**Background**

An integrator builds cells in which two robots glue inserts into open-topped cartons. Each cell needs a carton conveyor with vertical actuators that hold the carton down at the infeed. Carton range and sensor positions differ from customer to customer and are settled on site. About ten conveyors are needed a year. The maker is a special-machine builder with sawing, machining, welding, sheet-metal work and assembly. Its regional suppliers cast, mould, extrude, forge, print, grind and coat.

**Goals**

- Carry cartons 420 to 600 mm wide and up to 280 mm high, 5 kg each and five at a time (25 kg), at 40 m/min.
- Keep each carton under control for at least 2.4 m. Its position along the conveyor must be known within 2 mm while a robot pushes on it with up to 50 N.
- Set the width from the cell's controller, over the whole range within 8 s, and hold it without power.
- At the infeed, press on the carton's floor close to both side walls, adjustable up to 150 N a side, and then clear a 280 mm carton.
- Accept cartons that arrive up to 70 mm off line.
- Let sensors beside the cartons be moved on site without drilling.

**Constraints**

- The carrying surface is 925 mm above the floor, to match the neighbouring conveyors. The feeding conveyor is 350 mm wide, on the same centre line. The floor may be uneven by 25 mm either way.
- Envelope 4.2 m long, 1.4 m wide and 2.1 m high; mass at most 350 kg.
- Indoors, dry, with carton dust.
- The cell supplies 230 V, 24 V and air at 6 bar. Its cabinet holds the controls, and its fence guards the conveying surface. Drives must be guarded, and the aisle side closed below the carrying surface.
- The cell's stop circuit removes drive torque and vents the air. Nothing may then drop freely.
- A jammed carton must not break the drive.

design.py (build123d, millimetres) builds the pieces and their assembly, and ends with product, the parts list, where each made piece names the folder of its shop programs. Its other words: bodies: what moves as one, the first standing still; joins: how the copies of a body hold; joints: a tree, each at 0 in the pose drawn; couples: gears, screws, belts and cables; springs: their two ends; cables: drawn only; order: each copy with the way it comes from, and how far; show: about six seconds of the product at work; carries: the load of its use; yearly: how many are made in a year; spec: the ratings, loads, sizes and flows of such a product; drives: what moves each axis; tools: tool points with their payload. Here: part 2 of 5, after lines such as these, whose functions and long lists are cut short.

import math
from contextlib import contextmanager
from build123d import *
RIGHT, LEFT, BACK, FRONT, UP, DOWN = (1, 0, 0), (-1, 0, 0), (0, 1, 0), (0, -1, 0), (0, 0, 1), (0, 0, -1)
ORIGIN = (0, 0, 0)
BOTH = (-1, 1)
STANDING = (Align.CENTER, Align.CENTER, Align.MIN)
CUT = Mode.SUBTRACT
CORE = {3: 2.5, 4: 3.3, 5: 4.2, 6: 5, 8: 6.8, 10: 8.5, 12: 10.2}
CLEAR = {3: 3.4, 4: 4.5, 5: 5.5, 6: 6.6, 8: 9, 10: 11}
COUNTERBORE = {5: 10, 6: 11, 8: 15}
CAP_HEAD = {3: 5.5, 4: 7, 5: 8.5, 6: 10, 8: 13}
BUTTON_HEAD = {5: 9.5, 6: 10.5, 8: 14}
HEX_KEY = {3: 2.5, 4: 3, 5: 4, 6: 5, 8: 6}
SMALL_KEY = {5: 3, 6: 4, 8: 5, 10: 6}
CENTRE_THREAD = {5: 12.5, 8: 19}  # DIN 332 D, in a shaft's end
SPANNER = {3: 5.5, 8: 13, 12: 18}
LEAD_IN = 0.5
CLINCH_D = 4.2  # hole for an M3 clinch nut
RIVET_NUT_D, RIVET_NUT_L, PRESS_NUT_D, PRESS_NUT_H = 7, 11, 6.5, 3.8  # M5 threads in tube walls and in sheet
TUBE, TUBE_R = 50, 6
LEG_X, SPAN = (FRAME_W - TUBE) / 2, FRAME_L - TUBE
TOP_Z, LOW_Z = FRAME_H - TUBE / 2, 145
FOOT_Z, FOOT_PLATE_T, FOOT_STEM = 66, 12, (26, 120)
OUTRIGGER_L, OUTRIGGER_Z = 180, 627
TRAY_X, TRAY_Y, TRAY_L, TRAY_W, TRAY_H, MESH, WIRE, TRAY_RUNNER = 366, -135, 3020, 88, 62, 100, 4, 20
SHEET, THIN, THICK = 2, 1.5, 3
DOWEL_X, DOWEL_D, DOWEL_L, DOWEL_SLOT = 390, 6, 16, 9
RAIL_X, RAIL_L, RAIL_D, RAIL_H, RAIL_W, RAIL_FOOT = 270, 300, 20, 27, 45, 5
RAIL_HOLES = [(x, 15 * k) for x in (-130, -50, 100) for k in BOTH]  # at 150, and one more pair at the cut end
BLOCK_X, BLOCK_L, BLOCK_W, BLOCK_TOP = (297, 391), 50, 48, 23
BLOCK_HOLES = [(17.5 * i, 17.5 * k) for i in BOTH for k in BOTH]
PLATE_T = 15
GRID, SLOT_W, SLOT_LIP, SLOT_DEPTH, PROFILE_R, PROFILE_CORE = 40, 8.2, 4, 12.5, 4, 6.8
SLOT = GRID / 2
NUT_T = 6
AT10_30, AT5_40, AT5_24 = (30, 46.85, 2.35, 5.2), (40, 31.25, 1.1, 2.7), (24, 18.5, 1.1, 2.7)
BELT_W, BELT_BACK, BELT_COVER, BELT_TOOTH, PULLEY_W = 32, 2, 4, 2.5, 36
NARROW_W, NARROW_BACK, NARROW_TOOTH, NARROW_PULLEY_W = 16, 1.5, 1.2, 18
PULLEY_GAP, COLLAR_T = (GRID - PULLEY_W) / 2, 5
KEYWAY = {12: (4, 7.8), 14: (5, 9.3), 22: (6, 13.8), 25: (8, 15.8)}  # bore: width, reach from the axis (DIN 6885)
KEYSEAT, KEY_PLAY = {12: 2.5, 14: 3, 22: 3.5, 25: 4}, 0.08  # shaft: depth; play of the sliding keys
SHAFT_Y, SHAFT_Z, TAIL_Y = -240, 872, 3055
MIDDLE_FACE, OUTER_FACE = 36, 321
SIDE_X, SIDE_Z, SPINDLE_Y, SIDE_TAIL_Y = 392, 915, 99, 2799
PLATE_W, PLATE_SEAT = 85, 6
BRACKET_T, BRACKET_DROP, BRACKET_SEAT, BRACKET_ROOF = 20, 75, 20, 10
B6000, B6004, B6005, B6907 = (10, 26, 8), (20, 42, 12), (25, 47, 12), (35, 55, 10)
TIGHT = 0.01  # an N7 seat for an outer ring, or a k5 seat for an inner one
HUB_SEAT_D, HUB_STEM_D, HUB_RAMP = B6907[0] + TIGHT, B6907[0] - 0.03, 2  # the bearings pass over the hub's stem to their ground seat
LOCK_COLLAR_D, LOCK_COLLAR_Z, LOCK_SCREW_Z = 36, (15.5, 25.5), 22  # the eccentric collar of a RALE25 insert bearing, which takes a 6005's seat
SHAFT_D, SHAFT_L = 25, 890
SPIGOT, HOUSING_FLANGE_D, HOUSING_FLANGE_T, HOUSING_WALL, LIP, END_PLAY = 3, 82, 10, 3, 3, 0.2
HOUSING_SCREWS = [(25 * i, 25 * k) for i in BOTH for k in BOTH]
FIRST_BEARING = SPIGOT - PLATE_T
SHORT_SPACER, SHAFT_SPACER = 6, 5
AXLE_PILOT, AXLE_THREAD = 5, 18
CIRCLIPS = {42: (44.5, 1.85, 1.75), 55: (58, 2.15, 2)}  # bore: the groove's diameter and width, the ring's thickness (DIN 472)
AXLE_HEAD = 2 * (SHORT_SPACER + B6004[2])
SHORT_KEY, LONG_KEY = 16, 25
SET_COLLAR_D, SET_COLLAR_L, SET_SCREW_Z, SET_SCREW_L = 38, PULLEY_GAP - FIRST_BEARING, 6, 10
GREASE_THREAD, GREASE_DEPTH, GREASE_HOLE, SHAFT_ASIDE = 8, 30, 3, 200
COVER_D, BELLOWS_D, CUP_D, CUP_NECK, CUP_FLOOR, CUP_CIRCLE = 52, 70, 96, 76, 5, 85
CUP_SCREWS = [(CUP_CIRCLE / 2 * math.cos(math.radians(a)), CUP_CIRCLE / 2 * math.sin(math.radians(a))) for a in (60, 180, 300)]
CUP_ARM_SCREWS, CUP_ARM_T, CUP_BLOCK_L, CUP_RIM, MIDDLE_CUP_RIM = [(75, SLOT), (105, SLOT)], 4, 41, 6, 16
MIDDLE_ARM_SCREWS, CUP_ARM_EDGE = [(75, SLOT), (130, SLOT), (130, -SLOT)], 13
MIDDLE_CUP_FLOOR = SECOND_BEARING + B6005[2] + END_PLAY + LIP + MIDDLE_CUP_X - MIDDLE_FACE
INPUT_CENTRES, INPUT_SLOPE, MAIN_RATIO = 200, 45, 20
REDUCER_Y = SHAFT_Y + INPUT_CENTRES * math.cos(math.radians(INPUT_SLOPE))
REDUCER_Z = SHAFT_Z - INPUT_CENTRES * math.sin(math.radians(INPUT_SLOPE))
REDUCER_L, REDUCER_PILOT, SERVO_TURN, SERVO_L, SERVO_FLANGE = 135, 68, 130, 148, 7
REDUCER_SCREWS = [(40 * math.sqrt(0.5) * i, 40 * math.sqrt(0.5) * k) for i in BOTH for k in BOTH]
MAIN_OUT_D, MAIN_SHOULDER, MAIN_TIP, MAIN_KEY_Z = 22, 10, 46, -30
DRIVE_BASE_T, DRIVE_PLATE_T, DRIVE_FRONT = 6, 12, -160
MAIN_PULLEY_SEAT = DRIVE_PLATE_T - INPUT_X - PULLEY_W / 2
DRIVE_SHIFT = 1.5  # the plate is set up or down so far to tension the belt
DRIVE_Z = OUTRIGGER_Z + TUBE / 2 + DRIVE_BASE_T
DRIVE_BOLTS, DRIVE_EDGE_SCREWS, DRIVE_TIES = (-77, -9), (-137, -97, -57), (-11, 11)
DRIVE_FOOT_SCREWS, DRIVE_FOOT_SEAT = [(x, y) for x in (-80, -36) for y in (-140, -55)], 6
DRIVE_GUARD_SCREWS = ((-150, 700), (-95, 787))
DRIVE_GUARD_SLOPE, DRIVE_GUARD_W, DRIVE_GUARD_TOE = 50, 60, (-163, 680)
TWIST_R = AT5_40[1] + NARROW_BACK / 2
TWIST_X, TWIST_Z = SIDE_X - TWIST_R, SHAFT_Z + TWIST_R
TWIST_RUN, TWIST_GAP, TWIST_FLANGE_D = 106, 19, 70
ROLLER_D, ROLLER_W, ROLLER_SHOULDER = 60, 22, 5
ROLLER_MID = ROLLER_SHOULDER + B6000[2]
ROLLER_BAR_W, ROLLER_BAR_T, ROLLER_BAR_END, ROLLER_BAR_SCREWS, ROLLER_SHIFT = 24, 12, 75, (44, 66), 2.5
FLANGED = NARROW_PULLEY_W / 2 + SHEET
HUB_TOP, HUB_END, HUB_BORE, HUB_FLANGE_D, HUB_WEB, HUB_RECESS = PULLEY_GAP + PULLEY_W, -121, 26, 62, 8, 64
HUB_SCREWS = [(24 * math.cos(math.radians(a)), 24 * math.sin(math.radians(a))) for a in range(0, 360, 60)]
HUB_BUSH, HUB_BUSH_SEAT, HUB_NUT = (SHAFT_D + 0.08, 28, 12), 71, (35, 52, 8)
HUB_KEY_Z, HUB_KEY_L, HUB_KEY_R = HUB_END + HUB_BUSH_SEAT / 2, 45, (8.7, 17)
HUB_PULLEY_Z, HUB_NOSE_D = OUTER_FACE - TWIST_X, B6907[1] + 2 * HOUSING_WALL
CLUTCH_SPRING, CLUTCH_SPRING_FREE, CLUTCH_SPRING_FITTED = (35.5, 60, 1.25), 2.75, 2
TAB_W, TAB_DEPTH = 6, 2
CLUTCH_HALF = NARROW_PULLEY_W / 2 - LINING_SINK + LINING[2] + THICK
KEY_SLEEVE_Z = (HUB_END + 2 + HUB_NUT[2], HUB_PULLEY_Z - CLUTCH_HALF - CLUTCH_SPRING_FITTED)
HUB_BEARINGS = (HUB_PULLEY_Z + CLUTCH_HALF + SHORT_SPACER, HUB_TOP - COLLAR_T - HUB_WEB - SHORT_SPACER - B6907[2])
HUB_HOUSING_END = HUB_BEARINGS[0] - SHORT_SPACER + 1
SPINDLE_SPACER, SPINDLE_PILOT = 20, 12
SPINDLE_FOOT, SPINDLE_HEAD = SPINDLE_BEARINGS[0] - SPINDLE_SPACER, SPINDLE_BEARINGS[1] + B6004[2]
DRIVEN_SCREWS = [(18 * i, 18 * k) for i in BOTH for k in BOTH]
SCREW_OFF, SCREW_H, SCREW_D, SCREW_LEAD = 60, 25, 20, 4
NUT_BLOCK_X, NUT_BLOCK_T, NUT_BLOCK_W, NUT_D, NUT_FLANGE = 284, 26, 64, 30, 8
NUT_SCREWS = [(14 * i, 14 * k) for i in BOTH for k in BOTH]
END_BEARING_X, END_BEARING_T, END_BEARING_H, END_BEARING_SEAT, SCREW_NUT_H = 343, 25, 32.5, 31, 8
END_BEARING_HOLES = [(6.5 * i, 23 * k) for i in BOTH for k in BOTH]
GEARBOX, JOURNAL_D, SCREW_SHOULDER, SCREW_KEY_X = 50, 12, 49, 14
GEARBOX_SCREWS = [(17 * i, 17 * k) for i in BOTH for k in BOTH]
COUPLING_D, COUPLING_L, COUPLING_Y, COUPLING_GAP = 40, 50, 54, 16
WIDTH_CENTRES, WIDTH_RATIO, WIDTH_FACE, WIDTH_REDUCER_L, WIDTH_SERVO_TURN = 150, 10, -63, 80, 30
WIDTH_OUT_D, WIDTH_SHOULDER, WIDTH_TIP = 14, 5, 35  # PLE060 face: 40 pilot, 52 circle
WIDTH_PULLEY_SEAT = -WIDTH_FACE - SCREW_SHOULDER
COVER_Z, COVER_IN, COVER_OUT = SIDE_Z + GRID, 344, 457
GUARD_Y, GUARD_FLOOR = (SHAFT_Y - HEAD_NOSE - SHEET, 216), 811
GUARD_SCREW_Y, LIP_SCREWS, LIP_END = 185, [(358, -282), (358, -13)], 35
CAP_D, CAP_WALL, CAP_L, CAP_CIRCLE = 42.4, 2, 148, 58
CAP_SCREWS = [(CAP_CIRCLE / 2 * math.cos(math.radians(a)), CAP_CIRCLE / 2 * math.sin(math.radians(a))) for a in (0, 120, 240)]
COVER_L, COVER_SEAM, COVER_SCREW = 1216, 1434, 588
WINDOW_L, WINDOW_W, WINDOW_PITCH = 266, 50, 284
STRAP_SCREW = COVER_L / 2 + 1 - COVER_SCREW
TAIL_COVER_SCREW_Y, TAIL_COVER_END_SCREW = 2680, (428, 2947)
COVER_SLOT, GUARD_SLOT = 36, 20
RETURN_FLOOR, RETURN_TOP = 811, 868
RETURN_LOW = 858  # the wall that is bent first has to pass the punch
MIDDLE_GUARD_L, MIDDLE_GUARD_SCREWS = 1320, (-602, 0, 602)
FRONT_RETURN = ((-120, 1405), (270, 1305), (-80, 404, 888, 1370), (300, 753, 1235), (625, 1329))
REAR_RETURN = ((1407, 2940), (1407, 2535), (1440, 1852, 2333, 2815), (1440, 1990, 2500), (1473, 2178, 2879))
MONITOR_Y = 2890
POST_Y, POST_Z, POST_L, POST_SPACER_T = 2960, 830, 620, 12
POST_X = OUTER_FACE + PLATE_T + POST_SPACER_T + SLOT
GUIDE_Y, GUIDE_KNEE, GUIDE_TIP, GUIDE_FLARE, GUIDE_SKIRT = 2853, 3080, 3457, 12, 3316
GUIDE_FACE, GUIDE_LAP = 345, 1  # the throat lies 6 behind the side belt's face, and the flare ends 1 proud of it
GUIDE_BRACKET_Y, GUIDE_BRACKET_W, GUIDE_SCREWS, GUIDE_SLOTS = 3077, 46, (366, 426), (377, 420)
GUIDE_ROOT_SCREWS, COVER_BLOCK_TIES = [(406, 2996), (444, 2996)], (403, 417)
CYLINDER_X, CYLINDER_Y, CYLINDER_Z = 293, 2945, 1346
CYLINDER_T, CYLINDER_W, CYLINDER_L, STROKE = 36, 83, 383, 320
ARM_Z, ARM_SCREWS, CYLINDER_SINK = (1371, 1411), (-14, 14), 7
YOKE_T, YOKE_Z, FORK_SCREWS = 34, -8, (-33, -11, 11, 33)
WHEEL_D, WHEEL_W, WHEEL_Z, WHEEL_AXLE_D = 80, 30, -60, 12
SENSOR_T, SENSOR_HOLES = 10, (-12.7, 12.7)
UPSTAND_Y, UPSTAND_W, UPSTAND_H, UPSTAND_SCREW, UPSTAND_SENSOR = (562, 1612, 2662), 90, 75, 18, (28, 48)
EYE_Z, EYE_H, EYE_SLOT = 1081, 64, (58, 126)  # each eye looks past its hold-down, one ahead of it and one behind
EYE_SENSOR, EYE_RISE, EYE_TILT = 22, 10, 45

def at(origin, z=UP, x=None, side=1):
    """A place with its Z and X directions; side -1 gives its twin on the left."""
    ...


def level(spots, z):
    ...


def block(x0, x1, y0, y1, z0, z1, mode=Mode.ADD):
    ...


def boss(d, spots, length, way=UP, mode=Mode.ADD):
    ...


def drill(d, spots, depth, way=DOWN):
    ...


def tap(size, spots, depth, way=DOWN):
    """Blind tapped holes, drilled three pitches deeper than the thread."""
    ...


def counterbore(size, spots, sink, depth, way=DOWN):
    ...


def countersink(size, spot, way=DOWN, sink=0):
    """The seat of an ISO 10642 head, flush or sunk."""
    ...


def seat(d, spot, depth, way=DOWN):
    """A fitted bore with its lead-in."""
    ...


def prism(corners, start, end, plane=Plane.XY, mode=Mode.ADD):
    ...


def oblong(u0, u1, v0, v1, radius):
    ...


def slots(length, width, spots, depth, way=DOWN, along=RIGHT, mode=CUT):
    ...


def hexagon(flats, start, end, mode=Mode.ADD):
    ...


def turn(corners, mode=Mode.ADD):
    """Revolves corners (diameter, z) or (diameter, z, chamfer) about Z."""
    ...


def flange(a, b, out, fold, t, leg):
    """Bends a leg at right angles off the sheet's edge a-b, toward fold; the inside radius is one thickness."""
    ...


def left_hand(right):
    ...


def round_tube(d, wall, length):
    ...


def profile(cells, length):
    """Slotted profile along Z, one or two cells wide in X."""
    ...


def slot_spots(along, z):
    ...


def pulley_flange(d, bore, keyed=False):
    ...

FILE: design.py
def make_driver_pulley_flange():
    """Also the clutch's pressure plate; its tab stands in the hub's groove."""
    r = B6907[0] / 2
    with BuildPart() as part:
        with BuildSketch():
            Circle(TWIST_FLANGE_D / 2)
            Circle(r + 0.15, mode=CUT)
        extrude(amount=THICK)
        block(-r - 1, TAB_DEPTH - r - 0.25, 0.15 - TAB_W / 2, TAB_W / 2 - 0.15, 0, THICK)
    return part.part


def make_driven_pulley_flange():
    with BuildPart() as part:
        with BuildSketch():
            Circle(TWIST_FLANGE_D / 2)
            Circle(B6004[1] / 2 - LIP, mode=CUT)
        extrude(amount=SHEET)
        drill(CLEAR[4], level(DRIVEN_SCREWS, 0), SHEET, UP)
    return part.part


def make_width_pulley_flange():
    return pulley_flange(43, JOURNAL_D)


def make_width_motor_flange():
    return pulley_flange(43, WIDTH_OUT_D)


def spacer(bore, length):
    inside, outside = bore + 0.2, bore + 7
    with BuildPart() as part:
        turn([(inside, 0, 0.3), (outside, 0, 0.3), (outside, length, 0.3), (inside, length, 0.3)])
    return part.part


def make_shaft_spacer():
    return spacer(SHAFT_D, SHAFT_SPACER)


def make_hub_spacer():
    return spacer(B6907[0], SHORT_SPACER)


def make_hub_bearing_spacer():
    return spacer(B6907[0], HUB_BEARINGS[1] - HUB_BEARINGS[0] - B6907[2])


def make_spindle_spacer():
    return spacer(B6004[0], SPINDLE_SPACER)


def make_key_sleeve():
    """Keeps the key and the grease in the hub, and passes the lock nut's force to the clutch spring."""
    return spacer(B6907[0], KEY_SLEEVE_Z[1] - KEY_SLEEVE_Z[0])


def make_reducer_spacer():
    return spacer(MAIN_OUT_D, MAIN_PULLEY_SEAT - MAIN_SHOULDER)


def make_width_motor_spacer():
    return spacer(WIDTH_OUT_D, WIDTH_PULLEY_SEAT - WIDTH_SHOULDER)


def make_short_spacer():
    return spacer(B6004[0], SHORT_SPACER)


def keyseat(shaft, z, length):
    """A DIN 6885 keyseat on +X."""
    slots(length, KEYWAY[shaft][0], [(shaft / 2, 0, z)], KEYSEAT[shaft], LEFT, UP)


def make_main_shaft():
    """Keyed shafting. With the caps off and its three collars slack it is pushed aside in its two bearings, and a belt passes its end."""
    end = SHAFT_L / 2
    with BuildPart() as part:
        turn([(0, -end), (SHAFT_D, -end, 1), (SHAFT_D, end, 1), (0, end)])
        half = (KEYWAY[SHAFT_D][0] + KEY_PLAY) / 2
        block(SHAFT_D / 2 - KEYSEAT[SHAFT_D], SHAFT_D, -half, half, -end, end, CUT)
        for k in BOTH:  # grease ways into the hubs
            drill(6, [(0, 0, k * end)], GREASE_THREAD, (0, 0, -k))
            drill(CORE[6], [(0, 0, k * end)], GREASE_DEPTH + GREASE_HOLE, (0, 0, -k))
            drill(GREASE_HOLE, [(-SHAFT_D / 2, 0, k * (end - GREASE_DEPTH))], SHAFT_D / 2, RIGHT)
    return part.part


def make_set_collar():
    with BuildPart() as part:
        turn([(SHAFT_D, 0, LEAD_IN), (31, 0), (31, 2), (SET_COLLAR_D, 2, LEAD_IN), (SET_COLLAR_D, SET_COLLAR_L, LEAD_IN), (SHAFT_D, SET_COLLAR_L, LEAD_IN)])
        drill(6, [(SET_COLLAR_D / 2, 0, SET_SCREW_Z)], SET_COLLAR_D / 2, LEFT)
    return part.part


def make_sliding_hub():
    """Touches the shaft only through the bushes at its outer end, so that the shaft's own give takes up a few tenths of offset."""
    d, seat, under, floor = B6907[0], HUB_BEARINGS[0], HUB_TOP - COLLAR_T, HUB_END + HUB_BUSH_SEAT
    with BuildPart() as part:
        turn([(HUB_BUSH[1] - TIGHT, HUB_END, LEAD_IN), (HUB_STEM_D, HUB_END, 1), (HUB_STEM_D, seat - HUB_RAMP), (HUB_SEAT_D, seat), (HUB_SEAT_D, under),
              (HUB_FLANGE_D, under), (HUB_FLANGE_D, HUB_TOP, LEAD_IN), (HUB_BORE, HUB_TOP, 1), (HUB_BORE, floor), (HUB_BUSH[1] - TIGHT, floor)])
        slots(HUB_KEY_L, KEYWAY[SHAFT_D][0], [(d / 2, 0, HUB_KEY_Z)], 8, LEFT, UP)
        slots(2 * (HUB_PULLEY_Z + CLUTCH_HALF - HUB_END) + TAB_W, TAB_W, [(-d / 2, 0, HUB_END)], TAB_DEPTH, RIGHT, UP)
        drill(CLEAR[5], level(HUB_SCREWS, HUB_TOP), COLLAR_T)
        for spot in level(HUB_SCREWS, HUB_TOP):
            countersink(5, spot)
    return part.part


def make_hub_key():
    """Stands through the hub's wall and slides in the shaft; the whole rated torque would press its flank with 20 MPa."""
    with BuildPart() as part:
        with BuildSketch():
            SlotOverall(HUB_KEY_L, KEYWAY[SHAFT_D][0] + 2 * TIGHT)
        extrude(amount=HUB_KEY_R[1] - HUB_KEY_R[0])
    return part.part


def make_spindle():
    d, end = B6004[0], SPINDLE_FOOT - SPINDLE_PILOT
    with BuildPart() as part:
        turn([(0, end), (d, end, LEAD_IN), (d, SPINDLE_HEAD), (27, SPINDLE_HEAD), (27, SPINDLE_HEAD + 3, LEAD_IN), (0, SPINDLE_HEAD + 3)])
        tap(10, [(0, 0, end)], AXLE_THREAD, UP)
    return part.part


def make_shaft_housing():
    """A flanged bearing housing with a spigot; the cup on its end takes a spring cover."""
    bore, spigot = B6005[1] - TIGHT, B6005[1] + 2 * HOUSING_WALL - 0.03
    mouth, under = FIRST_BEARING - END_PLAY, -PLATE_T - HOUSING_FLANGE_T
    floor = mouth - B6005[2]
    end = floor - LIP
    with BuildPart() as part:
        turn([(bore, mouth, LEAD_IN), (spigot, mouth, LEAD_IN), (spigot, -PLATE_T), (HOUSING_FLANGE_D, -PLATE_T, LEAD_IN), (HOUSING_FLANGE_D, under, 1),
              (COVER_D + 7, under), (COVER_D + 7, end - 5, LEAD_IN), (COVER_D + 1, end - 5), (COVER_D + 1, end), (bore - 2 * LIP, end), (bore - 2 * LIP, floor), (bore, floor)])
        drill(CLEAR[5], level(HOUSING_SCREWS, -PLATE_T), HOUSING_FLANGE_T)
    return part.part


def make_hub_housing():
    """Its nose passes through the head plate into the hub's pulley."""
    bore, nose, floor = B6907[1] - TIGHT, HUB_NOSE_D - 0.03, HUB_BEARINGS[1] + B6907[2] + END_PLAY
    (groove_d, groove_w, _), flange_d = CIRCLIPS[B6907[1]], PLATE_W - 1
    with BuildPart() as part:
        turn([(bore, HUB_HOUSING_END, LEAD_IN), (flange_d, HUB_HOUSING_END, LEAD_IN), (flange_d, -PLATE_T, LEAD_IN), (nose, -PLATE_T), (nose, floor + LIP, 1),
              (bore - 2 * LIP, floor + LIP), (bore - 2 * LIP, floor), (bore, floor)])
        drill(groove_d, [(0, 0, HUB_BEARINGS[0])], groove_w)
        drill(CLEAR[5], level(HOUSING_SCREWS, -PLATE_T), -PLATE_T - HUB_HOUSING_END)
        for spot in level(HOUSING_SCREWS, HUB_HOUSING_END):
            countersink(5, spot, UP)
    return part.part


def make_tail_axle():
    with BuildPart() as part:
        turn([(0, -AXLE_PILOT), (B6004[0], -AXLE_PILOT, LEAD_IN), (B6004[0], AXLE_HEAD), (27, AXLE_HEAD), (27, AXLE_HEAD + 9, 1),
              (16, AXLE_HEAD + 9), (16, AXLE_HEAD + 14, 1), (0, AXLE_HEAD + 14)])
        tap(10, [(0, 0, -AXLE_PILOT)], AXLE_THREAD, UP)
    return part.part


def cup_bracket(screws, bore):
    end, low = screws[-1][0] + CUP_ARM_EDGE, screws[-1][1] - SLOT
    with BuildPart() as part:
        boss(100, [ORIGIN], CUP_ARM_T)
        prism([(0, low), (end, low, 4), (end, GRID, 4), (0, GRID)], 0, CUP_ARM_T)
        drill(bore, [ORIGIN], CUP_ARM_T, UP)
        drill(CLEAR[8], level(screws, 0), CUP_ARM_T, UP)
        drill(4, level(CUP_SCREWS, 0), CUP_ARM_T, UP)
    return part.part


def make_cup_bracket():
    """Holds a spring cover's cup still, from the beam's upper slot."""
    return cup_bracket(CUP_ARM_SCREWS, SET_COLLAR_D + 6)


def make_bearing_bracket():
    """Carries the middle cup and the main shaft's second bearing, from both of the beam's slots."""
    return cup_bracket(MIDDLE_ARM_SCREWS, B6005[1] + 2 * HOUSING_WALL + 0.2)


def make_cup_block():
    """Its slanted edge runs beside the input belt."""
    first, last = MIDDLE_ARM_SCREWS[0][0] - CUP_ARM_EDGE, MIDDLE_ARM_SCREWS[-1][0] + CUP_ARM_EDGE
    with BuildPart() as part:
        prism([(first, 16), (first + 16 + GRID, -GRID), (last, -GRID), (last, GRID), (first, GRID)], 0, CUP_BLOCK_L)
        drill(CLEAR[8], level(MIDDLE_ARM_SCREWS, 0), CUP_BLOCK_L, UP)
    return part.part


def cup(cover, height):
    with BuildPart() as part:
        turn([(SET_COLLAR_D + 6, 0), (CUP_D, 0), (CUP_D, CUP_RIM, LEAD_IN), (CUP_NECK, CUP_RIM), (CUP_NECK, height, LEAD_IN),
              (cover + 1, height, LEAD_IN), (cover + 1, CUP_FLOOR), (SET_COLLAR_D + 6, CUP_FLOOR)])
        drill(CLEAR[4], level(CUP_SCREWS, 0), CUP_RIM, UP)
    return part.part


def make_right_cup():
    return cup(COVER_D, 18)


def make_left_cup():
    return cup(BELLOWS_D, 26)


def make_middle_cup():
    """Also houses the main shaft's second bearing."""
    bore, spigot, floor, height = B6005[1] - TIGHT, B6005[1] + 2 * HOUSING_WALL, MIDDLE_CUP_FLOOR, 22
    with BuildPart() as part:
        turn([(bore, -SPIGOT, LEAD_IN), (spigot, -SPIGOT, LEAD_IN), (spigot, 0), (CUP_D, 0), (CUP_D, MIDDLE_CUP_RIM, LEAD_IN), (CUP_NECK, MIDDLE_CUP_RIM), (CUP_NECK, height, LEAD_IN),
              (BELLOWS_D + 1, height, LEAD_IN), (BELLOWS_D + 1, floor), (bore - 2 * LIP, floor), (bore - 2 * LIP, floor - LIP), (bore, floor - LIP)])
        drill(CLEAR[4], level(CUP_SCREWS, 0), MIDDLE_CUP_RIM, UP)
    return part.part


# ---------------------------------------------------------------- twisted belt

def slack_strand():
    """Where the strand leaves the hub's pulley, its two corners, and where it meets the spindle's pulley."""
    drop = TWIST_GAP - TWIST_R
    leave = math.atan2(drop, TWIST_RUN) + math.acos(TWIST_R / math.hypot(drop, TWIST_RUN))
    run, rise = TWIST_R * math.cos(leave), TWIST_R * math.sin(leave)
    return [Vector(TWIST_X, SHAFT_Y + run, SHAFT_Z - rise), Vector(TWIST_X, SHAFT_Y + TWIST_RUN, TWIST_Z - TWIST_GAP),
            Vector(TWIST_X + TWIST_GAP, SPINDLE_Y - TWIST_RUN, TWIST_Z), Vector(SIDE_X + rise, SPINDLE_Y - run, TWIST_Z)]


def roller(k):
    """Roller k on the right: centre, axis, where the belt meets and leaves it, and the wrap."""
    before, corner, after = slack_strand()[k:k + 3]
    come, go = (corner - before).normalized(), (after - corner).normalized()
    wrap, radius = come.get_angle(go), (ROLLER_D + NARROW_BACK) / 2
    reach = radius * math.tan(math.radians(wrap / 2))
    return corner + (go - come).normalized() * math.hypot(radius, reach), come.cross(go).normalized(), corner - come * reach, corner + go * reach, wrap


def roller_stem(k):
    """From a roller's bar out along its pin."""
    return -roller(k)[1]


def roller_foot(k):
    return roller(k)[0] - roller_stem(k) * ROLLER_MID


def roller_height():
    """From the base of a roller bar to the middle of its slanted pad."""
    return roller_foot(0).X - OUTER_FACE - PLATE_T


def spindle_underside():
    """The second roller's bar lies against it."""
    return round(roller_foot(1).Z - roller_height() + ROLLER_BAR_T - SIDE_Z, 1)


def roller_pad(hand):
    """The slanted pad of a roller bar."""
    stem = roller_stem(0)
    return Plane((0, 0, roller_height()), z_dir=(stem.Y, hand * stem.Z, stem.X))


def roller_bar(hand):
    """Two screws clock it; they stand in cross slots beside the roller, where a key tracks the belt while it is on."""
    half, pad, top = ROLLER_BAR_W / 2, roller_pad(hand), roller_height() + ROLLER_BAR_W / 2
    with BuildPart() as part:
        prism([(-half, 0), (ROLLER_BAR_END, 0), (ROLLER_BAR_END, ROLLER_BAR_T), (half, ROLLER_BAR_T, 6.5), (half, top), (-half, top)], -half, half, Plane.XZ)
        split(bisect_by=pad, keep=Keep.BOTTOM)
        tap(6, [pad.origin], 10, -pad.z_dir)
        slots(CLEAR[6] + 2 * ROLLER_SHIFT, CLEAR[6], [(x, 0, 0) for x in ROLLER_BAR_SCREWS], ROLLER_BAR_T, UP, BACK)
    return part.part


def make_roller_bar_rh():
    return roller_bar(1)


def make_roller_bar_lh():
    return roller_bar(-1)


def make_roller_pin():
    end = ROLLER_SHOULDER + 2 * B6000[2]
    with BuildPart() as part:
        turn([(CLEAR[6], 0), (15, 0, 0.3), (15, ROLLER_SHOULDER), (B6000[0], ROLLER_SHOULDER), (B6000[0], end, LEAD_IN), (CLEAR[6], end)])
    return part.part


def make_deflection_roller():
    low, high, bore = ROLLER_MID - ROLLER_W / 2, ROLLER_MID + ROLLER_W / 2, B6000[1] - TIGHT
    with BuildPart() as part:
        turn([(22, low), (ROLLER_D, low, LEAD_IN), (ROLLER_D, high, LEAD_IN), (bore, high, LEAD_IN), (bore, ROLLER_SHOULDER), (22, ROLLER_SHOULDER)])
    return part.part


def belt_section(point, way, across):
    return Face.make_rect(NARROW_W, NARROW_BACK, Plane(point - Vector(TWIST_X, SHAFT_Y, SHAFT_Z), across, way))


def make_right_twisted_belt():  # drawn without its teeth
    off_driver, first, second, on_driven = slack_strand()
    on_driver, off_driven = Vector(TWIST_X, SHAFT_Y, TWIST_Z), Vector(TWIST_X, SPINDLE_Y, TWIST_Z)
    driver, wrap = Vector(TWIST_X, SHAFT_Y, SHAFT_Z), 180 + (first - off_driver).get_angle(Vector(BACK))
    wheels = [(driver, Vector(RIGHT), on_driver, off_driver, wrap), roller(0), roller(1), (Vector(SIDE_X, SPINDLE_Y, TWIST_Z), Vector(UP), on_driven, off_driven, wrap)]
    across = [Vector(LEFT), roller(0)[1], roller(1)[1], Vector(DOWN)]
    with BuildPart() as part:
        for k, (centre, axis, on, off, angle) in enumerate(wheels):
            revolve(belt_section(on, axis.cross(on - centre), across[k]), Axis(centre - driver, axis), angle, clean=False)
            span = wheels[(k + 1) % 4][2] - off
            twist = math.degrees(math.atan2(across[k].cross(across[(k + 1) % 4]).dot(span.normalized()), across[k].dot(across[(k + 1) % 4])))
            loft([belt_section(off + span * (i / 6), span, across[k].rotate(Axis(ORIGIN, span), twist * i / 6)) for i in range(7)], clean=False)
    return part.part


def make_left_twisted_belt():
    return left_hand(make_right_twisted_belt())


def belt(centres, size, back, tooth, width):
    """An endless toothed belt along X; its teeth are drawn as a plain layer on the straights."""
    tip = size[1]
    with BuildPart() as part:
        with BuildSketch():
            with Locations((centres / 2, 0)):
                SlotCenterToCenter(centres, 2 * (tip + back))
                SlotCenterToCenter(centres, 2 * tip, mode=CUT)
                with GridLocations(0, 2 * tip - tooth, 1, 2):
                    Rectangle(centres - 0.8 * tip, tooth)
        extrude(amount=width / 2, both=True)
    return part.part


def make_bottom_belt():
    return belt(TAIL_Y - SHAFT_Y, AT10_30, BELT_BACK + BELT_COVER, BELT_TOOTH, BELT_W)


def make_side_belt():
    return belt(SIDE_TAIL_Y - SPINDLE_Y, AT10_30, BELT_BACK + BELT_COVER, BELT_TOOTH, BELT_W)


def make_input_belt():
    return belt(INPUT_CENTRES, AT10_30, BELT_BACK, BELT_TOOTH, BELT_W)


def make_width_belt():
    return belt(WIDTH_CENTRES, AT5_24, NARROW_BACK, NARROW_TOOTH, NARROW_W)


# ---------------------------------------------------------------- main drive mount

def make_drive_base():
    with BuildPart() as part:
        front = -OUTRIGGER_L - 20
        prism([(-100, front, 5), (DRIVE_PLATE_T, front, 5), (DRIVE_PLATE_T, DRIVE_FRONT - 2, 2), (-1, DRIVE_FRONT - 2), (-1, -35, 2), (-100, -35, 5)], -DRIVE_BASE_T, 0)
        drill(CLEAR[8], [(x, -OUTRIGGER_L, 0) for x in DRIVE_BOLTS], DRIVE_BASE_T)
        drill(6, level(DRIVE_FOOT_SCREWS, 0), DRIVE_BASE_T)
    return part.part


def make_drive_foot():
    with BuildPart() as part:
        block(-94, 0, DRIVE_FRONT, -35, 0, PLATE_T)
        counterbore(6, level(DRIVE_FOOT_SCREWS, PLATE_T), PLATE_T - DRIVE_FOOT_SEAT, PLATE_T)
        tap(6, [(0, y, PLATE_T / 2) for y in DRIVE_EDGE_SCREWS], 15, LEFT)
    return part.part


def make_drive_plate():
    """Built about the reducer's axis, X along the conveyor and Y up."""
    spot = lambda y, z: (y - REDUCER_Y, z - REDUCER_Z)
    (front, low), (back, high) = spot(DRIVE_FRONT, DRIVE_Z), spot(-TUBE / 2, 795)
    with BuildPart() as part:
        block(front, back, low, high, 0, DRIVE_PLATE_T)
        seat(REDUCER_PILOT, (0, 0, DRIVE_PLATE_T), DRIVE_PLATE_T / 2)
        drill(2 * MAIN_OUT_D, [ORIGIN], DRIVE_PLATE_T, UP)
        counterbore(6, level(REDUCER_SCREWS, 0), DRIVE_PLATE_T - PLATE_SEAT, DRIVE_PLATE_T, UP)
        slots(CLEAR[6] + 2 * DRIVE_SHIFT, CLEAR[6], level([spot(y, DRIVE_Z + PLATE_T / 2) for y in DRIVE_EDGE_SCREWS], 0), DRIVE_PLATE_T, UP, BACK)
        drill(5, level([spot(*s) for s in DRIVE_GUARD_SCREWS], 0), DRIVE_PLATE_T, UP)
        tap(6, [(back, TOP_Z + z - REDUCER_Z, DRIVE_PLATE_T / 2) for z in DRIVE_TIES], 17, LEFT)
    return part.part


def make_drive_guard():
    """A trough under the input belt: Y runs up its sloping floor from the toe, Z toward the belt."""
    t, slope = THIN, math.radians(DRIVE_GUARD_SLOPE)

    def spot(y, z):
        dy, dz = y - DRIVE_GUARD_TOE[0], z - DRIVE_GUARD_TOE[1]
        return -dy * math.cos(slope) + dz * math.sin(slope), dy * math.sin(slope) + dz * math.cos(slope)

    up, shelf, finger = (0, math.sin(slope), math.cos(slope)), [spot(-236, 803), spot(-140, 803)], REDUCER_Z + 46
    with BuildPart() as part:
        prism([(t, 0), (DRIVE_GUARD_W - t, 0), (DRIVE_GUARD_W - t, 198, 2), (-22, 198, 2), (-22, 166, 2), (t, 166)], -t, 0)
        flange((t, 0, 0), (t, 148, 0), LEFT, UP, t, 10)
        flange((DRIVE_GUARD_W - t, 0, 0), (DRIVE_GUARD_W - t, 130, 0), RIGHT, UP, t, 30)
        prism([(0, 10), (148, 10), (148, 10 + t), *shelf, spot(-140, 796), spot(-46, 796), spot(-46, finger),
               spot(REDUCER_Y, finger), spot(-135, 687), (0, 10 + t)], -t, 0, Plane.YZ)
        flange((-t, *shelf[0]), (-t, *shelf[1]), up, LEFT, t, 22)
        drill(94, [(0, *spot(REDUCER_Y, REDUCER_Z))], t, LEFT)
        drill(CLEAR[5], [(0, *spot(*s)) for s in DRIVE_GUARD_SCREWS], t, LEFT)
    return part.part


# ---------------------------------------------------------------- guards and covers

def return_wall(k, ends, screws, top=RETURN_TOP):
    edge = k * (SLOT - THIN)
    flange((edge, ends[0], 0), (edge, ends[1], 0), (k, 0, 0), UP, THIN, top - RETURN_FLOOR - THIN)
    if screws:
        drill(CLEAR[6], [(k * SLOT, y, SHAFT_Z - SLOT - RETURN_FLOOR) for y in screws], THIN, (k, 0, 0))


def make_middle_return_guard():
    ends = (-MIDDLE_GUARD_L / 2, MIDDLE_GUARD_L / 2)
    with BuildPart() as part:
        block(THIN - SLOT, SLOT - THIN, *ends, -THIN, 0)
        return_wall(-1, ends, MIDDLE_GUARD_SCREWS, RETURN_LOW)
        return_wall(1, ends, MIDDLE_GUARD_SCREWS)
    return part.part


def return_guard(ends, wall, inner, outer, spares):
    block(THIN - SLOT, SLOT - THIN, *ends, -THIN, 0)
    return_wall(-1, ends, inner)
    return_wall(1, wall, outer, RETURN_LOW)
    drill(CLEAR[6], [(-SLOT, y, SHAFT_Z - SLOT - RETURN_FLOOR) for y in spares], THIN, LEFT)


def make_right_front_return_guard():
    with BuildPart() as part:
        return_guard(*FRONT_RETURN)
    return part.part


def make_right_rear_return_guard():
    with BuildPart() as part:
        return_guard(*REAR_RETURN)
        return_wall(1, (SPAN + 30, SPAN + 165), (), 827)
        drill(CLINCH_D, [(0, MONITOR_Y + y, 0) for y in SENSOR_HOLES], THIN)
    return part.part


def make_left_front_return_guard():
    return left_hand(make_right_front_return_guard())


def make_left_rear_return_guard():
    return left_hand(make_right_rear_return_guard())


def make_right_box_guard():
    """Built about the point where the main shaft leaves it."""
    t = SHEET
    front, back = GUARD_Y[0] + 2 * t - SHAFT_Y, GUARD_Y[1] - SHAFT_Y
    low, high, depth = GUARD_FLOOR + 2 * t - SHAFT_Z, COVER_Z - t - SHAFT_Z, COVER_OUT - COVER_IN
    with BuildPart() as part:
        block(-t, 0, front, back, low, high)
        flange((-t, front + 1, high), (-t, back, high), UP, LEFT, t, depth - 2 * t)
        flange((-t, front + 1, low), (-t, back, low), DOWN, LEFT, t, depth - 15)
        flange((-t, front, low + 1), (-t, front, high - 1), FRONT, LEFT, t, depth - 2 * t)
        block(-depth, -3 * t, front - 2 * t, front - t, low - t + 0.8, high + t - 0.8)
        block(-depth, -3 * t, front - 2 * t, front + 1, high + t, high + 2 * t)
        reach = COVER_OUT - OUTER_FACE - 3  # floor and rear wall come up to the beam
        flange((-t, back, low + 1), (-t, back, SIDE_Z - 3 - SHAFT_Z), BACK, LEFT, t, reach - 2 * t)
        for ends in ((front + 34, -BLOCK_W / 2 - 4 - SHAFT_Y), (BLOCK_W / 2 + 4 - SHAFT_Y, back)):
            block(-reach, -3 * t, *ends, low - 2 * t, low - t)
        block(OUTER_FACE - COVER_OUT, -depth, front - 2 * t, front - t, -PLATE_W / 2, PLATE_W / 2)
        drill(CAP_D - 6, [ORIGIN], t, LEFT)
        drill(PRESS_NUT_D, [(0, v, u) for u, v in CAP_SCREWS], t, LEFT)
        drill(CLEAR[6], [(x - COVER_OUT, y - SHAFT_Y, high + t) for x, y in LIP_SCREWS], t, UP)
        slots(GUARD_SLOT, CLEAR[5], [(SIDE_X + k * SLOT - COVER_OUT, GUARD_SCREW_Y - SHAFT_Y, high + t) for k in BOTH], t, UP)
        drill(CLEAR[6], [(OUTER_FACE + PLATE_T / 2 - COVER_OUT, front - t, 0)], t, FRONT)
    return part.part


def make_left_box_guard():
    return left_hand(make_right_box_guard())


def make_right_guard_lip():
    t = SHEET
    with BuildPart() as part:
        block(2 * t, 24, GUARD_Y[0] + 2 * t, LIP_END, -t, 0)
        flange((2 * t, GUARD_Y[0] + 2 * t, -t), (2 * t, LIP_END, -t), LEFT, DOWN, t, 34)
        drill(PRESS_NUT_D, [(x - COVER_IN, y, 0) for x, y in LIP_SCREWS], t)
    return part.part


def make_left_guard_lip():
    return left_hand(make_right_guard_lip())


def make_cap_flange():
    with BuildPart() as part:
        with BuildSketch():
            Circle(CAP_CIRCLE / 2 + 6.5)
            Circle(CAP_D / 2 - 3, mode=CUT)
        extrude(amount=THICK)
        drill(CLEAR[5], level(CAP_SCREWS, 0), THICK, UP)
    return part.part


def make_cap_tube():
    return round_tube(CAP_D, CAP_WALL, CAP_L)


def make_cap_disc():
    with BuildPart() as part:
        with BuildSketch():
            Circle(CAP_D / 2 - 0.5)
        extrude(amount=SHEET)
    return part.part


def cover_skirt(y0, y1):
    """The outer wall of a cover that is built about the top of a side beam."""
    edge = COVER_OUT - SIDE_X - 2 * SHEET
    flange((edge, y0, 0), (edge, y1, 0), RIGHT, DOWN, SHEET, GRID - SHEET)


def make_side_cover():
    half = COVER_L / 2
    with BuildPart() as part:
        block(COVER_IN - SIDE_X, COVER_OUT - SIDE_X - 2 * SHEET, -half, half, 0, SHEET)
        cover_skirt(-half, half)
        with BuildSketch():
            with GridLocations(0, WINDOW_PITCH, 1, 4):
                RectangleRounded(WINDOW_W, WINDOW_L, 4)
        extrude(amount=SHEET, mode=CUT)
        drill(CLEAR[5], [(i * SLOT, k * COVER_SCREW, 0) for i in BOTH for k in BOTH], SHEET, UP)
        drill(PRESS_NUT_D, [(COVER_OUT - SIDE_X, k * COVER_SCREW, -SLOT) for k in BOTH], SHEET, LEFT)
    return part.part


def make_cover_strap():
    t, wall = SHEET, COVER_OUT - SIDE_X
    with BuildPart() as part:
        block(COVER_IN - SIDE_X, wall - t, -30, 30, t, 2 * t)
        flange((wall - t, -30, t), (wall - t, 30, t), RIGHT, DOWN, t, 58)
        flange((wall, -30, -58), (wall, 30, -58), DOWN, LEFT, t, 36)
        drill(CLEAR[6], [(i * SLOT, k * STRAP_SCREW, t) for i in BOTH for k in BOTH], t, UP)
        drill(CLEAR[6], [(wall, k * STRAP_SCREW, -SLOT) for k in BOTH], t, RIGHT)
        drill(12, [(wall, 0, -45)], t, RIGHT)
    return part.part


def tongue(gap=0):
    """The edge that the guide's tongue and the tail cover share, ahead of the post."""
    inner, outer = COVER_IN - SIDE_X, POST_X + SLOT - SIDE_X + gap
    return [(inner, GUIDE_Y - POST_Y - gap), (inner + 14 + gap, GUIDE_Y - POST_Y - gap), (outer, -45 - gap)]


def make_right_tail_cover():
    start, end, edge = COVER_SEAM + COVER_L + 3 - POST_Y, SLOT + 2, COVER_OUT - SIDE_X - 2 * SHEET
    with BuildPart() as part:
        prism([(edge, end), (edge, start), (COVER_IN - SIDE_X, start), *tongue(2), (tongue(2)[-1][0], end)], 0, SHEET)
        cover_skirt(start, end)
        drill(40, [(0, SIDE_TAIL_Y - POST_Y, 0)], SHEET, UP)
        slots(COVER_SLOT, CLEAR[5], [(k * SLOT, TAIL_COVER_SCREW_Y - POST_Y, 0) for k in BOTH], SHEET, UP, BACK)
        slots(COVER_SLOT, CLEAR[5], [(GUIDE_SLOTS[1] - SIDE_X, TAIL_COVER_END_SCREW[1] - POST_Y, 0)], SHEET, UP)
    return part.part


def make_left_tail_cover():
    return left_hand(make_right_tail_cover())


def make_right_infeed_guide():
    t, inner, edge = SHEET, GUIDE_FACE + 2 * SHEET - SIDE_X, COVER_OUT - SIDE_X - 2 * SHEET
    start, root, knee, tip = GUIDE_Y - POST_Y, SLOT + 4, GUIDE_KNEE - POST_Y, GUIDE_TIP - POST_Y
    flare, heel, notch = Vector(BACK).rotate(Axis.Z, -GUIDE_FLARE), Vector(inner - GUIDE_LAP - 0.5, knee), POST_X + SLOT + 7 - SIDE_X
    point = heel + flare * ((tip - knee) / flare.Y)
    with BuildPart() as part:
        prism([(inner, root), (inner + 7, root), (inner + 7, root + 16, 3), (notch, root + 16, 3), (notch, root), (edge, root), (edge, tip, 3),
               (point.X, tip), (heel.X, knee), (inner, knee)], 0, t)
        cover_skirt(root, GUIDE_SKIRT - POST_Y)
        flange(heel + flare * 2, point, Vector(LEFT).rotate(Axis.Z, -GUIDE_FLARE), DOWN, t, 36)
        flange((inner, start, 0), (inner, knee - 2, 0), LEFT, DOWN, t, 36)
        block(inner - 2 * t, inner, -root, root, -2 * t, t, CUT)
        prism([(inner, start), *tongue()[1:], (tongue()[-1][0], -root), (inner, -root)], 0, t)
        slots(COVER_SLOT, CLEAR[5], [(x - SIDE_X, GUIDE_BRACKET_Y - POST_Y, 0) for x in GUIDE_SLOTS], t, UP)
        drill(CLEAR[6], [(x - SIDE_X, y - POST_Y, 0) for x, y in GUIDE_ROOT_SCREWS], t, UP)
    return part.part


def make_left_infeed_guide():
    return left_hand(make_right_infeed_guide())


def make_guide_bracket():
    """X outward from the tail plate, Y up from the pulley's axis."""
    top, foot = COVER_Z - SHAFT_Z, GUIDE_BRACKET_W
    with BuildPart() as part:
        prism([(0, -31), (foot, -31), (foot, top - 30, 8), (104, top - 18), (104, top), (16, top), (16, 40, 6.5), (0, 40)], -BRACKET_T / 2, BRACKET_T / 2)
        drill(CLEAR[6], [(0, k * SLOT, 0) for k in BOTH], foot, RIGHT)
        tap(5, [(x - OUTER_FACE - PLATE_T, top, 0) for x in GUIDE_SCREWS], 12, FRONT)
        drill(CLEAR[6], [(x - OUTER_FACE - PLATE_T, top - BRACKET_T / 2, BRACKET_T / 2) for x in COVER_BLOCK_TIES], BRACKET_T)
    return part.part


def make_cover_block():
    """Spans from the post to the guide bracket, under the guide's root; alike from both faces."""
    face, half = POST_X + SLOT, BRACKET_T / 2
    wide, end = COVER_OUT - 2 * SHEET - face, GUIDE_BRACKET_Y - half - POST_Y
    with BuildPart() as part:
        prism([(0, -22), (wide, -22), (wide, end), (7, end), (7, 22, 8), (0, 15)], -half, half)
        counterbore(8, [(wide, 0, 0)], wide - GRID, wide, LEFT)
        drill(5, [(x - face, y - POST_Y, half) for x, y in (TAIL_COVER_END_SCREW, *GUIDE_ROOT_SCREWS)], BRACKET_T)
        tap(6, [(x - face, end, 0) for x in COVER_BLOCK_TIES], 13, FRONT)
    return part.part


# ---------------------------------------------------------------- posts, hold-downs and sensor brackets

def make_post():
    with BuildPart() as part:
        profile(1, POST_L)
        drill(CLEAR[8], [(SLOT, 0, SHAFT_Z + k * SLOT - POST_Z) for k in BOTH], GRID, LEFT)
    return part.part

def make_post_spacer():
    with BuildPart() as part:
        with BuildSketch():
            RectangleRounded(32, 80, 3)
        extrude(amount=POST_SPACER_T)
        drill(CLEAR[8], slot_spots([0], 0), POST_SPACER_T, UP)
    return part.part


def make_cylinder_arm():
    """Hooks round the front of the post, about which it is built."""
    face, front = CYLINDER_X + CYLINDER_T / 2 - POST_X, -SLOT - PLATE_T
    with BuildPart() as part:
        prism([(face, front), (12, front), (18, front + 6), (18, -SLOT), (-SLOT, -SLOT, 3.5), (-SLOT, 12), (face, 12)], -PLATE_T / 2, PLATE_T / 2)
        drill(CLEAR[8], [(0, front, 0)], PLATE_T, BACK)
        tap(5, [(face, CYLINDER_Y + y - POST_Y, 0) for y in ARM_SCREWS], 14, RIGHT)
    return part.part


def make_fork_plate():
    half = CYLINDER_W / 2
    with BuildPart() as part:
        prism([(YOKE_Z + 7, -half, 3), (YOKE_Z + 7, half, 3), (YOKE_Z - 7, half, 3), (WHEEL_Z - 14, 9, 10), (WHEEL_Z - 14, -9, 10), (YOKE_Z - 7, -half, 3)], 0, THICK)
        drill(CLEAR[5], [(YOKE_Z, y, 0) for y in FORK_SCREWS], THICK, UP)
        drill(CLEAR[6], [(WHEEL_Z, 0, 0)], THICK, UP)
    return part.part


def make_wheel_axle():
    d = WHEEL_AXLE_D - 0.25
    with BuildPart() as part:
        turn([(6, -YOKE_T / 2), (d, -YOKE_T / 2, LEAD_IN), (d, YOKE_T / 2, LEAD_IN), (6, YOKE_T / 2)])
    return part.part


def make_sensor_upstand():
    t, half = SHEET, UPSTAND_W / 2
    with BuildPart() as part:
        block(-half, half, 0, t, 2 * t, UPSTAND_H)
        flange((-half, t, 2 * t), (half, t, 2 * t), DOWN, BACK, t, 26)
        for k in BOTH:
            flange((k * half, t, UPSTAND_H), (k * (half - 20), t, UPSTAND_H), UP, BACK, t, 26)
        drill(CLEAR[5], [(k * SLOT, UPSTAND_SCREW, 0) for k in BOTH], t, UP)
        drill(CLINCH_D, [(UPSTAND_SENSOR[0], 0, UPSTAND_SENSOR[1] + z) for z in SENSOR_HOLES], t, BACK)
        drill(10, [(14, 0, UPSTAND_SENSOR[1])], t, BACK)
    return part.part


def eye_seat():
    """Where a post's sensor sits on its bracket, looking down and inward."""
    return at((-THICK, -EYE_RISE, EYE_SENSOR), LEFT, Vector(UP).rotate(Axis.X, -EYE_TILT))


def make_post_sensor_bracket():
    t, half = THICK, EYE_H / 2
    with BuildPart() as part:
        prism([(t, -half), (EYE_SLOT[1] + 16, -half, 5), (EYE_SLOT[1] + 16, half, 5), (t, half)], -t, 0)
        flange((t, -half, 0), (t, half, 0), LEFT, UP, t, 38)
        fillet(part.edges().filter_by(Axis.X).group_by(Axis.Z)[-1], 5)
        slots(EYE_SLOT[1] - EYE_SLOT[0] + CLEAR[6], CLEAR[6], slot_spots([sum(EYE_SLOT) / 2], 0), t)
        with BuildSketch(Plane(eye_seat())):  # the sensor swings about one screw; the other runs in an arc
            with Locations((0, SENSOR_HOLES[0])):
                Circle(CLINCH_D / 2)
            with BuildLine(mode=Mode.PRIVATE) as swing:
                CenterArc((0, SENSOR_HOLES[0]), SENSOR_HOLES[1] - SENSOR_HOLES[0], 90 - EYE_TILT, EYE_TILT)
            SlotArc(swing.wire(), CLEAR[3])
        extrude(amount=-t, mode=CUT)
    return part.part


# ---------------------------------------------------------------- standard parts

def make_cap_screw(d, length):
    with BuildPart() as part:
        turn([(0, -length), (d, -length, 0.1 * d), (d, 0), (CAP_HEAD[d], 0), (CAP_HEAD[d], d, 0.08 * d), (0, d)])
        hexagon(HEX_KEY[d], 0.45 * d, d, CUT)
    return part.part


def make_button_screw(d, length):
    head, high = BUTTON_HEAD[d], 0.55 * d
    with BuildPart() as part:
        with BuildSketch(Plane.XZ):
            with BuildLine():
                Polyline((0.2 * head, high), (0, high), (0, -length), (0.4 * d, -length), (d / 2, 0.1 * d - length), (d / 2, 0), (head / 2, 0), (head / 2, 0.15 * high))
                RadiusArc((0.2 * head, high), (head / 2, 0.15 * high), 0.6 * head)
            make_face()
        revolve(axis=Axis.Z)
        hexagon(SMALL_KEY[d], 0.4 * high, high, CUT)
    return part.part


def make_sunk_screw(d, length):
    with BuildPart() as part:
        turn([(0, -length), (d, -length, 0.1 * d), (d, -0.62 * d), (2.24 * d, 0), (0, 0)])
        hexagon(SMALL_KEY[d], -0.44 * d, 0, CUT)
    return part.part


def make_set_screw():
    with BuildPart() as part:
        turn([(0, -SET_SCREW_L), (6, -SET_SCREW_L, 0.6), (6, 0), (0, 0)])
        hexagon(3, -3, 0, CUT)
    return part.part


def make_nut(d, height):
    with BuildPart() as part:
        hexagon(SPANNER[d], 0, height)
        drill(d, [ORIGIN], height, UP)
    return part.part


def make_ring(bore, outside, height):
    with BuildPart() as part:
        turn([(bore, 0), (outside, 0), (outside, height), (bore, height)])
    return part.part


def race(bearing):
    return bearing[0] + 0.32 * (bearing[1] - bearing[0])


def make_inner_ring(bearing):
    return make_ring(bearing[0], race(bearing), bearing[2])


def make_locking_inner_ring(bearing):
    """An insert bearing's long inner ring, with the eccentric collar and set screw that lock it to the shaft."""
    start, end = LOCK_COLLAR_Z
    with BuildPart() as part:
        turn([(bearing[0], 0), (race(bearing), 0), (race(bearing), start), (LOCK_COLLAR_D, start), (LOCK_COLLAR_D, end, LEAD_IN), (bearing[0], end, LEAD_IN)])
        drill(3, [(-LOCK_COLLAR_D / 2, 0, LOCK_SCREW_Z)], 2, RIGHT)  # the screw is drawn as its socket
    return part.part


def make_outer_ring(bearing):
    return make_ring(race(bearing) + 0.1, bearing[1], bearing[2])


def make_lock_nut(d, outside, height):
    with BuildPart() as part:
        turn([(d, 0), (outside, 0, 2), (outside, height), (d, height)])
        with PolarLocations(outside / 2, 4):
            Box(4, 5, height, align=STANDING, mode=CUT)
    return part.part


def make_circlip(bore):
    d, _, t = CIRCLIPS[bore]
    with BuildPart() as part:
        turn([(bore - 5, 0), (d, 0), (d, t), (bore - 5, t)])
        block(0, d, -6, 6, 0, t, CUT)
    return part.part


def make_clutch_spring():
    """As the lock nut holds it: pressed flatter than it is when free."""
    (bore, outside, t), high = CLUTCH_SPRING, CLUTCH_SPRING_FITTED
    with BuildPart() as part:
        turn([(bore, 0), (bore + 1, 0), (outside, high - t), (outside, high), (outside - 1, high), (bore, t)])
    return part.part


def make_grease_nipple():
    with BuildPart() as part:
        turn([(0, -6), (6, -6, 0.6), (6, 0), (0, 0)])
        hexagon(7, 0, 3)
        turn([(0, 1.5), (2, 1.5), (5, 3), (0, 3)], CUT)
    return part.part


def make_dowel():
    with BuildPart() as part:
        turn([(0, 0), (DOWEL_D, 0, LEAD_IN), (DOWEL_D, DOWEL_L, LEAD_IN), (0, DOWEL_L)])
    return part.part


def make_rivet_nut():  # drawn without the bulge that setting gives it
    with BuildPart() as part:
        turn([(5.6, 0), (RIVET_NUT_D, 0), (RIVET_NUT_D, -RIVET_NUT_L, LEAD_IN), (5, -RIVET_NUT_L), (5, -4), (5.6, -4)])
    return part.part


def make_press_nut():
    with BuildPart() as part:
        hexagon(8, -PRESS_NUT_H, 0)
        boss(PRESS_NUT_D, [ORIGIN], THIN)
        drill(5, [(0, 0, THIN)], THIN + PRESS_NUT_H)
    return part.part


def make_slot_nut(d):
    """Its sprung ball bears on the slot's floor, and keeps it where it is pushed."""
    with BuildPart() as part:
        prism([(-7, 0), (7, 0), (7, -2), (4.5, -NUT_T), (-4.5, -NUT_T), (-7, -2)], -8, 12, Plane.YZ)
        drill(d, [ORIGIN], NUT_T)
        with Locations((8, 0, -NUT_T)):
            Sphere(SLOT_DEPTH - SLOT_LIP - NUT_T)
    return part.part


def make_key(width, height, length):
    with BuildPart() as part:
        with BuildSketch():
            SlotOverall(length, width)
        extrude(amount=height)
    return part.part


def make_screw_lock_nut():
    with BuildPart() as part:
        prism(oblong(-9.5, 9.5, -9.5, 9.5, 3), 0, SCREW_NUT_H)
        drill(JOURNAL_D, [ORIGIN], SCREW_NUT_H, UP)
    return part.part


def make_clinch_nut():
    with BuildPart() as part:
        turn([(3, -0.9), (CLINCH_D, -0.9), (CLINCH_D, 0), (6.3, 0), (6.3, 1.5), (3, 1.5)])
    return part.part


# ---------------------------------------------------------------- bought units

def make_levelling_foot():
    with BuildPart() as part:
        turn([(0, 0), (50, 0), (50, 10, 2), (22, 18), (12, 18), (12, FOOT_STEM[1], 1), (0, FOOT_STEM[1])])
        hexagon(14, 18, FOOT_STEM[0])
        slots(56, 24, [(26, 0, 0)], 6, UP, mode=Mode.ADD)
        drill(CLEAR[10], [(42, 0, 0)], 6, UP)
    return part.part


def make_cable_tray():
    half, r = TRAY_W / 2, WIRE / 2
    floor = 3 * r - 0.5
    with BuildPart() as hoop:
        with BuildLine(Plane.XZ) as path:
            FilletPolyline((-half, TRAY_H), (-half, floor), (half, floor), (half, TRAY_H), radius=8)
        with BuildSketch(Plane((-half, 0, TRAY_H))):
            Circle(r)
        sweep(path=path.wire())
    with BuildPart() as part:
        with Locations(*[(0, 10 + k * MESH, 0) for k in range(TRAY_L // MESH + 1)]):
            add(hoop.part)
        runners = [(TRAY_RUNNER, r), (half + WIRE - 0.5, TRAY_H / 2), (half + WIRE - 0.5, TRAY_H - 3)]
        boss(WIRE, [(k * x, 0, z) for k in BOTH for x, z in runners], TRAY_L, BACK)
    return part.part


def make_round_rail():
    half = [(RAIL_W / 2, 0), (RAIL_W / 2, RAIL_FOOT), (9, RAIL_FOOT), (4, 12), (4, RAIL_H - 5)]
    with BuildPart() as part:
        boss(RAIL_D, [(-RAIL_L / 2, 0, RAIL_H)], RAIL_L, RIGHT)
        chamfer(part.edges().filter_by(GeomType.CIRCLE), 1)
        prism(half + [(-y, z) for y, z in half[::-1]], -RAIL_L / 2, RAIL_L / 2, Plane.YZ)
        drill(CLEAR[5], level(RAIL_HOLES, 0), RAIL_FOOT, UP)
        for k in BOTH:
            drill(8, [(k * RAIL_L / 2, 0, RAIL_H)], CENTRE_THREAD[8], (-k, 0, 0))
    return part.part


def make_rail_block():
    with BuildPart() as part:
        block(-BLOCK_L / 2, BLOCK_L / 2, -BLOCK_W / 2, BLOCK_W / 2, -16, BLOCK_TOP)
        drill(RAIL_D + 0.06, [(-BLOCK_L / 2, 0, 0)], BLOCK_L, RIGHT)
        prism([(-5, 0), (-5, -9), (-10, -16), (10, -16), (5, -9), (5, 0)], -BLOCK_L / 2, BLOCK_L / 2, Plane.YZ, CUT)
        for k in BOTH:
            drill(32, [(k * BLOCK_L / 2, 0, 0)], 3, (-k, 0, 0))
        drill(6, level(BLOCK_HOLES, BLOCK_TOP), 12)
    return part.part


def make_width_screw():
    shoulder, end = END_BEARING_X - END_BEARING_T / 2 - 1, END_BEARING_X + END_BEARING_T / 2 + SCREW_NUT_H + 2
    with BuildPart() as part:
        turn([(0, 2), (JOURNAL_D, 2, LEAD_IN), (JOURNAL_D, SCREW_SHOULDER), (SCREW_D, SCREW_SHOULDER, 1), (SCREW_D, shoulder, 1), (JOURNAL_D, shoulder), (JOURNAL_D, end, LEAD_IN), (0, end)])
        for z in (SCREW_KEY_X, SCREW_SHOULDER - FLANGED):
            keyseat(JOURNAL_D, z, SHORT_KEY)
    return part.part


def make_width_nut():
    with BuildPart() as part:
        turn([(SCREW_D + 0.1, -NUT_FLANGE), (49, -NUT_FLANGE, 1), (49, 0), (NUT_D, 0), (NUT_D, 36, 1), (SCREW_D + 0.1, 36)])
        drill(CLEAR[5], level(NUT_SCREWS, 0), NUT_FLANGE)
    return part.part


def make_screw_support():
    top = END_BEARING_H - SCREW_H
    half = [(30, -SCREW_H), (30, top), (17, top), (17, 15), (14, 18)]
    with BuildPart() as part:
        prism(half + [(-y, z) for y, z in half[::-1]], -END_BEARING_T / 2, END_BEARING_T / 2, Plane.YZ)
        drill(18.1, [(-END_BEARING_T / 2, 0, 0)], END_BEARING_T, RIGHT)
        drill(24.1, [(-8.05, 0, 0)], 16.1, RIGHT)
        counterbore(6, level(END_BEARING_HOLES, top), END_BEARING_H - END_BEARING_SEAT, END_BEARING_H)
    return part.part


def make_screw_support_race():
    end = END_BEARING_T / 2 + 1
    with BuildPart() as part:
        turn([(JOURNAL_D, -end), (18, -end), (18, -8), (24, -8), (24, 8), (18, 8), (18, end), (JOURNAL_D, end)])
    return part.part


def make_bevel_case():
    half = GEARBOX / 2
    with BuildPart() as part:
        Box(GEARBOX, GEARBOX, GEARBOX)
        chamfer(part.edges(), 1)
        drill(18.1, [(-half, 0, 0)], GEARBOX, RIGHT)
        drill(30.1, [(7.9, 0, 0)], 9.15, RIGHT)
        drill(JOURNAL_D + 0.1, [ORIGIN], half, BACK)
        drill(30.1, [(0, 7.9, 0)], 9.25, BACK)
        drill(5, level(GEARBOX_SCREWS, -half), 10, UP)
    return part.part


def bevel_wheel(place):
    """A mitre wheel's pitch cone."""
    with Locations(place * Pos(0, 0, 10)):
        Cone(10, 15, 5, align=STANDING)
    with Locations(place * Pos(0, 0, 15)):
        Cylinder(15, 2, align=STANDING)


def make_bevel_hollow_shaft():
    end, (key, reach) = SCREW_SHOULDER - 2 * FLANGED, KEYWAY[JOURNAL_D]
    with BuildPart() as part:
        boss(18, [(-end, 0, 0)], 2 * end, RIGHT)
        bevel_wheel(at(ORIGIN, RIGHT))
        drill(JOURNAL_D, [(-end, 0, 0)], 2 * end, RIGHT)
        block(-end, end, -key / 2, key / 2, 0, reach, CUT)
    return part.part


def make_bevel_stub_shaft():
    with BuildPart() as part:
        boss(JOURNAL_D, [(0, 12, 0)], COUPLING_Y - COUPLING_GAP / 2 - 12, BACK)
        bevel_wheel(at((0, 0.1, 0), BACK))
    return part.part


def make_jaw_coupling():  # two slit hubs and their spider, drawn as one
    half, gap = COUPLING_L / 2, COUPLING_GAP / 2
    hub = [(JOURNAL_D + 6, gap), (JOURNAL_D, gap), (JOURNAL_D, half, LEAD_IN), (COUPLING_D, half, LEAD_IN), (COUPLING_D, gap), (COUPLING_D - 1, gap)]
    with BuildPart() as part:
        turn(hub + [(d, -z, *rest) for d, z, *rest in hub[::-1]])
        for k in BOTH:
            screw = (13, 7, k * (half + gap) / 2)
            block(0, COUPLING_D / 2, -0.75, 0.75, k * gap, k * half, CUT)
            drill(COUNTERBORE[6], [screw], COUPLING_D / 2, BACK)
            boss(CAP_HEAD[6], [screw], 6, BACK)
            boss(6, [screw], 14, FRONT)
    return part.part


def rotor_room(steps):
    """The room for a unit's turning part, whose steps are (diameter, from, to)."""
    for d, start, end in steps:
        drill(d + 0.1, [(0, 0, start - 0.05)], end - start + 0.1, UP)


def rotor(steps):
    for d, start, end in steps:
        boss(d, [(0, 0, start)], end - start)


def input_steps(length):
    return [(12, 20, length - 34), (30, length - 34, length - 8)]


def output_steps(shoulder, reach):
    return [(shoulder, -reach, 10), (40, 10, 30)]
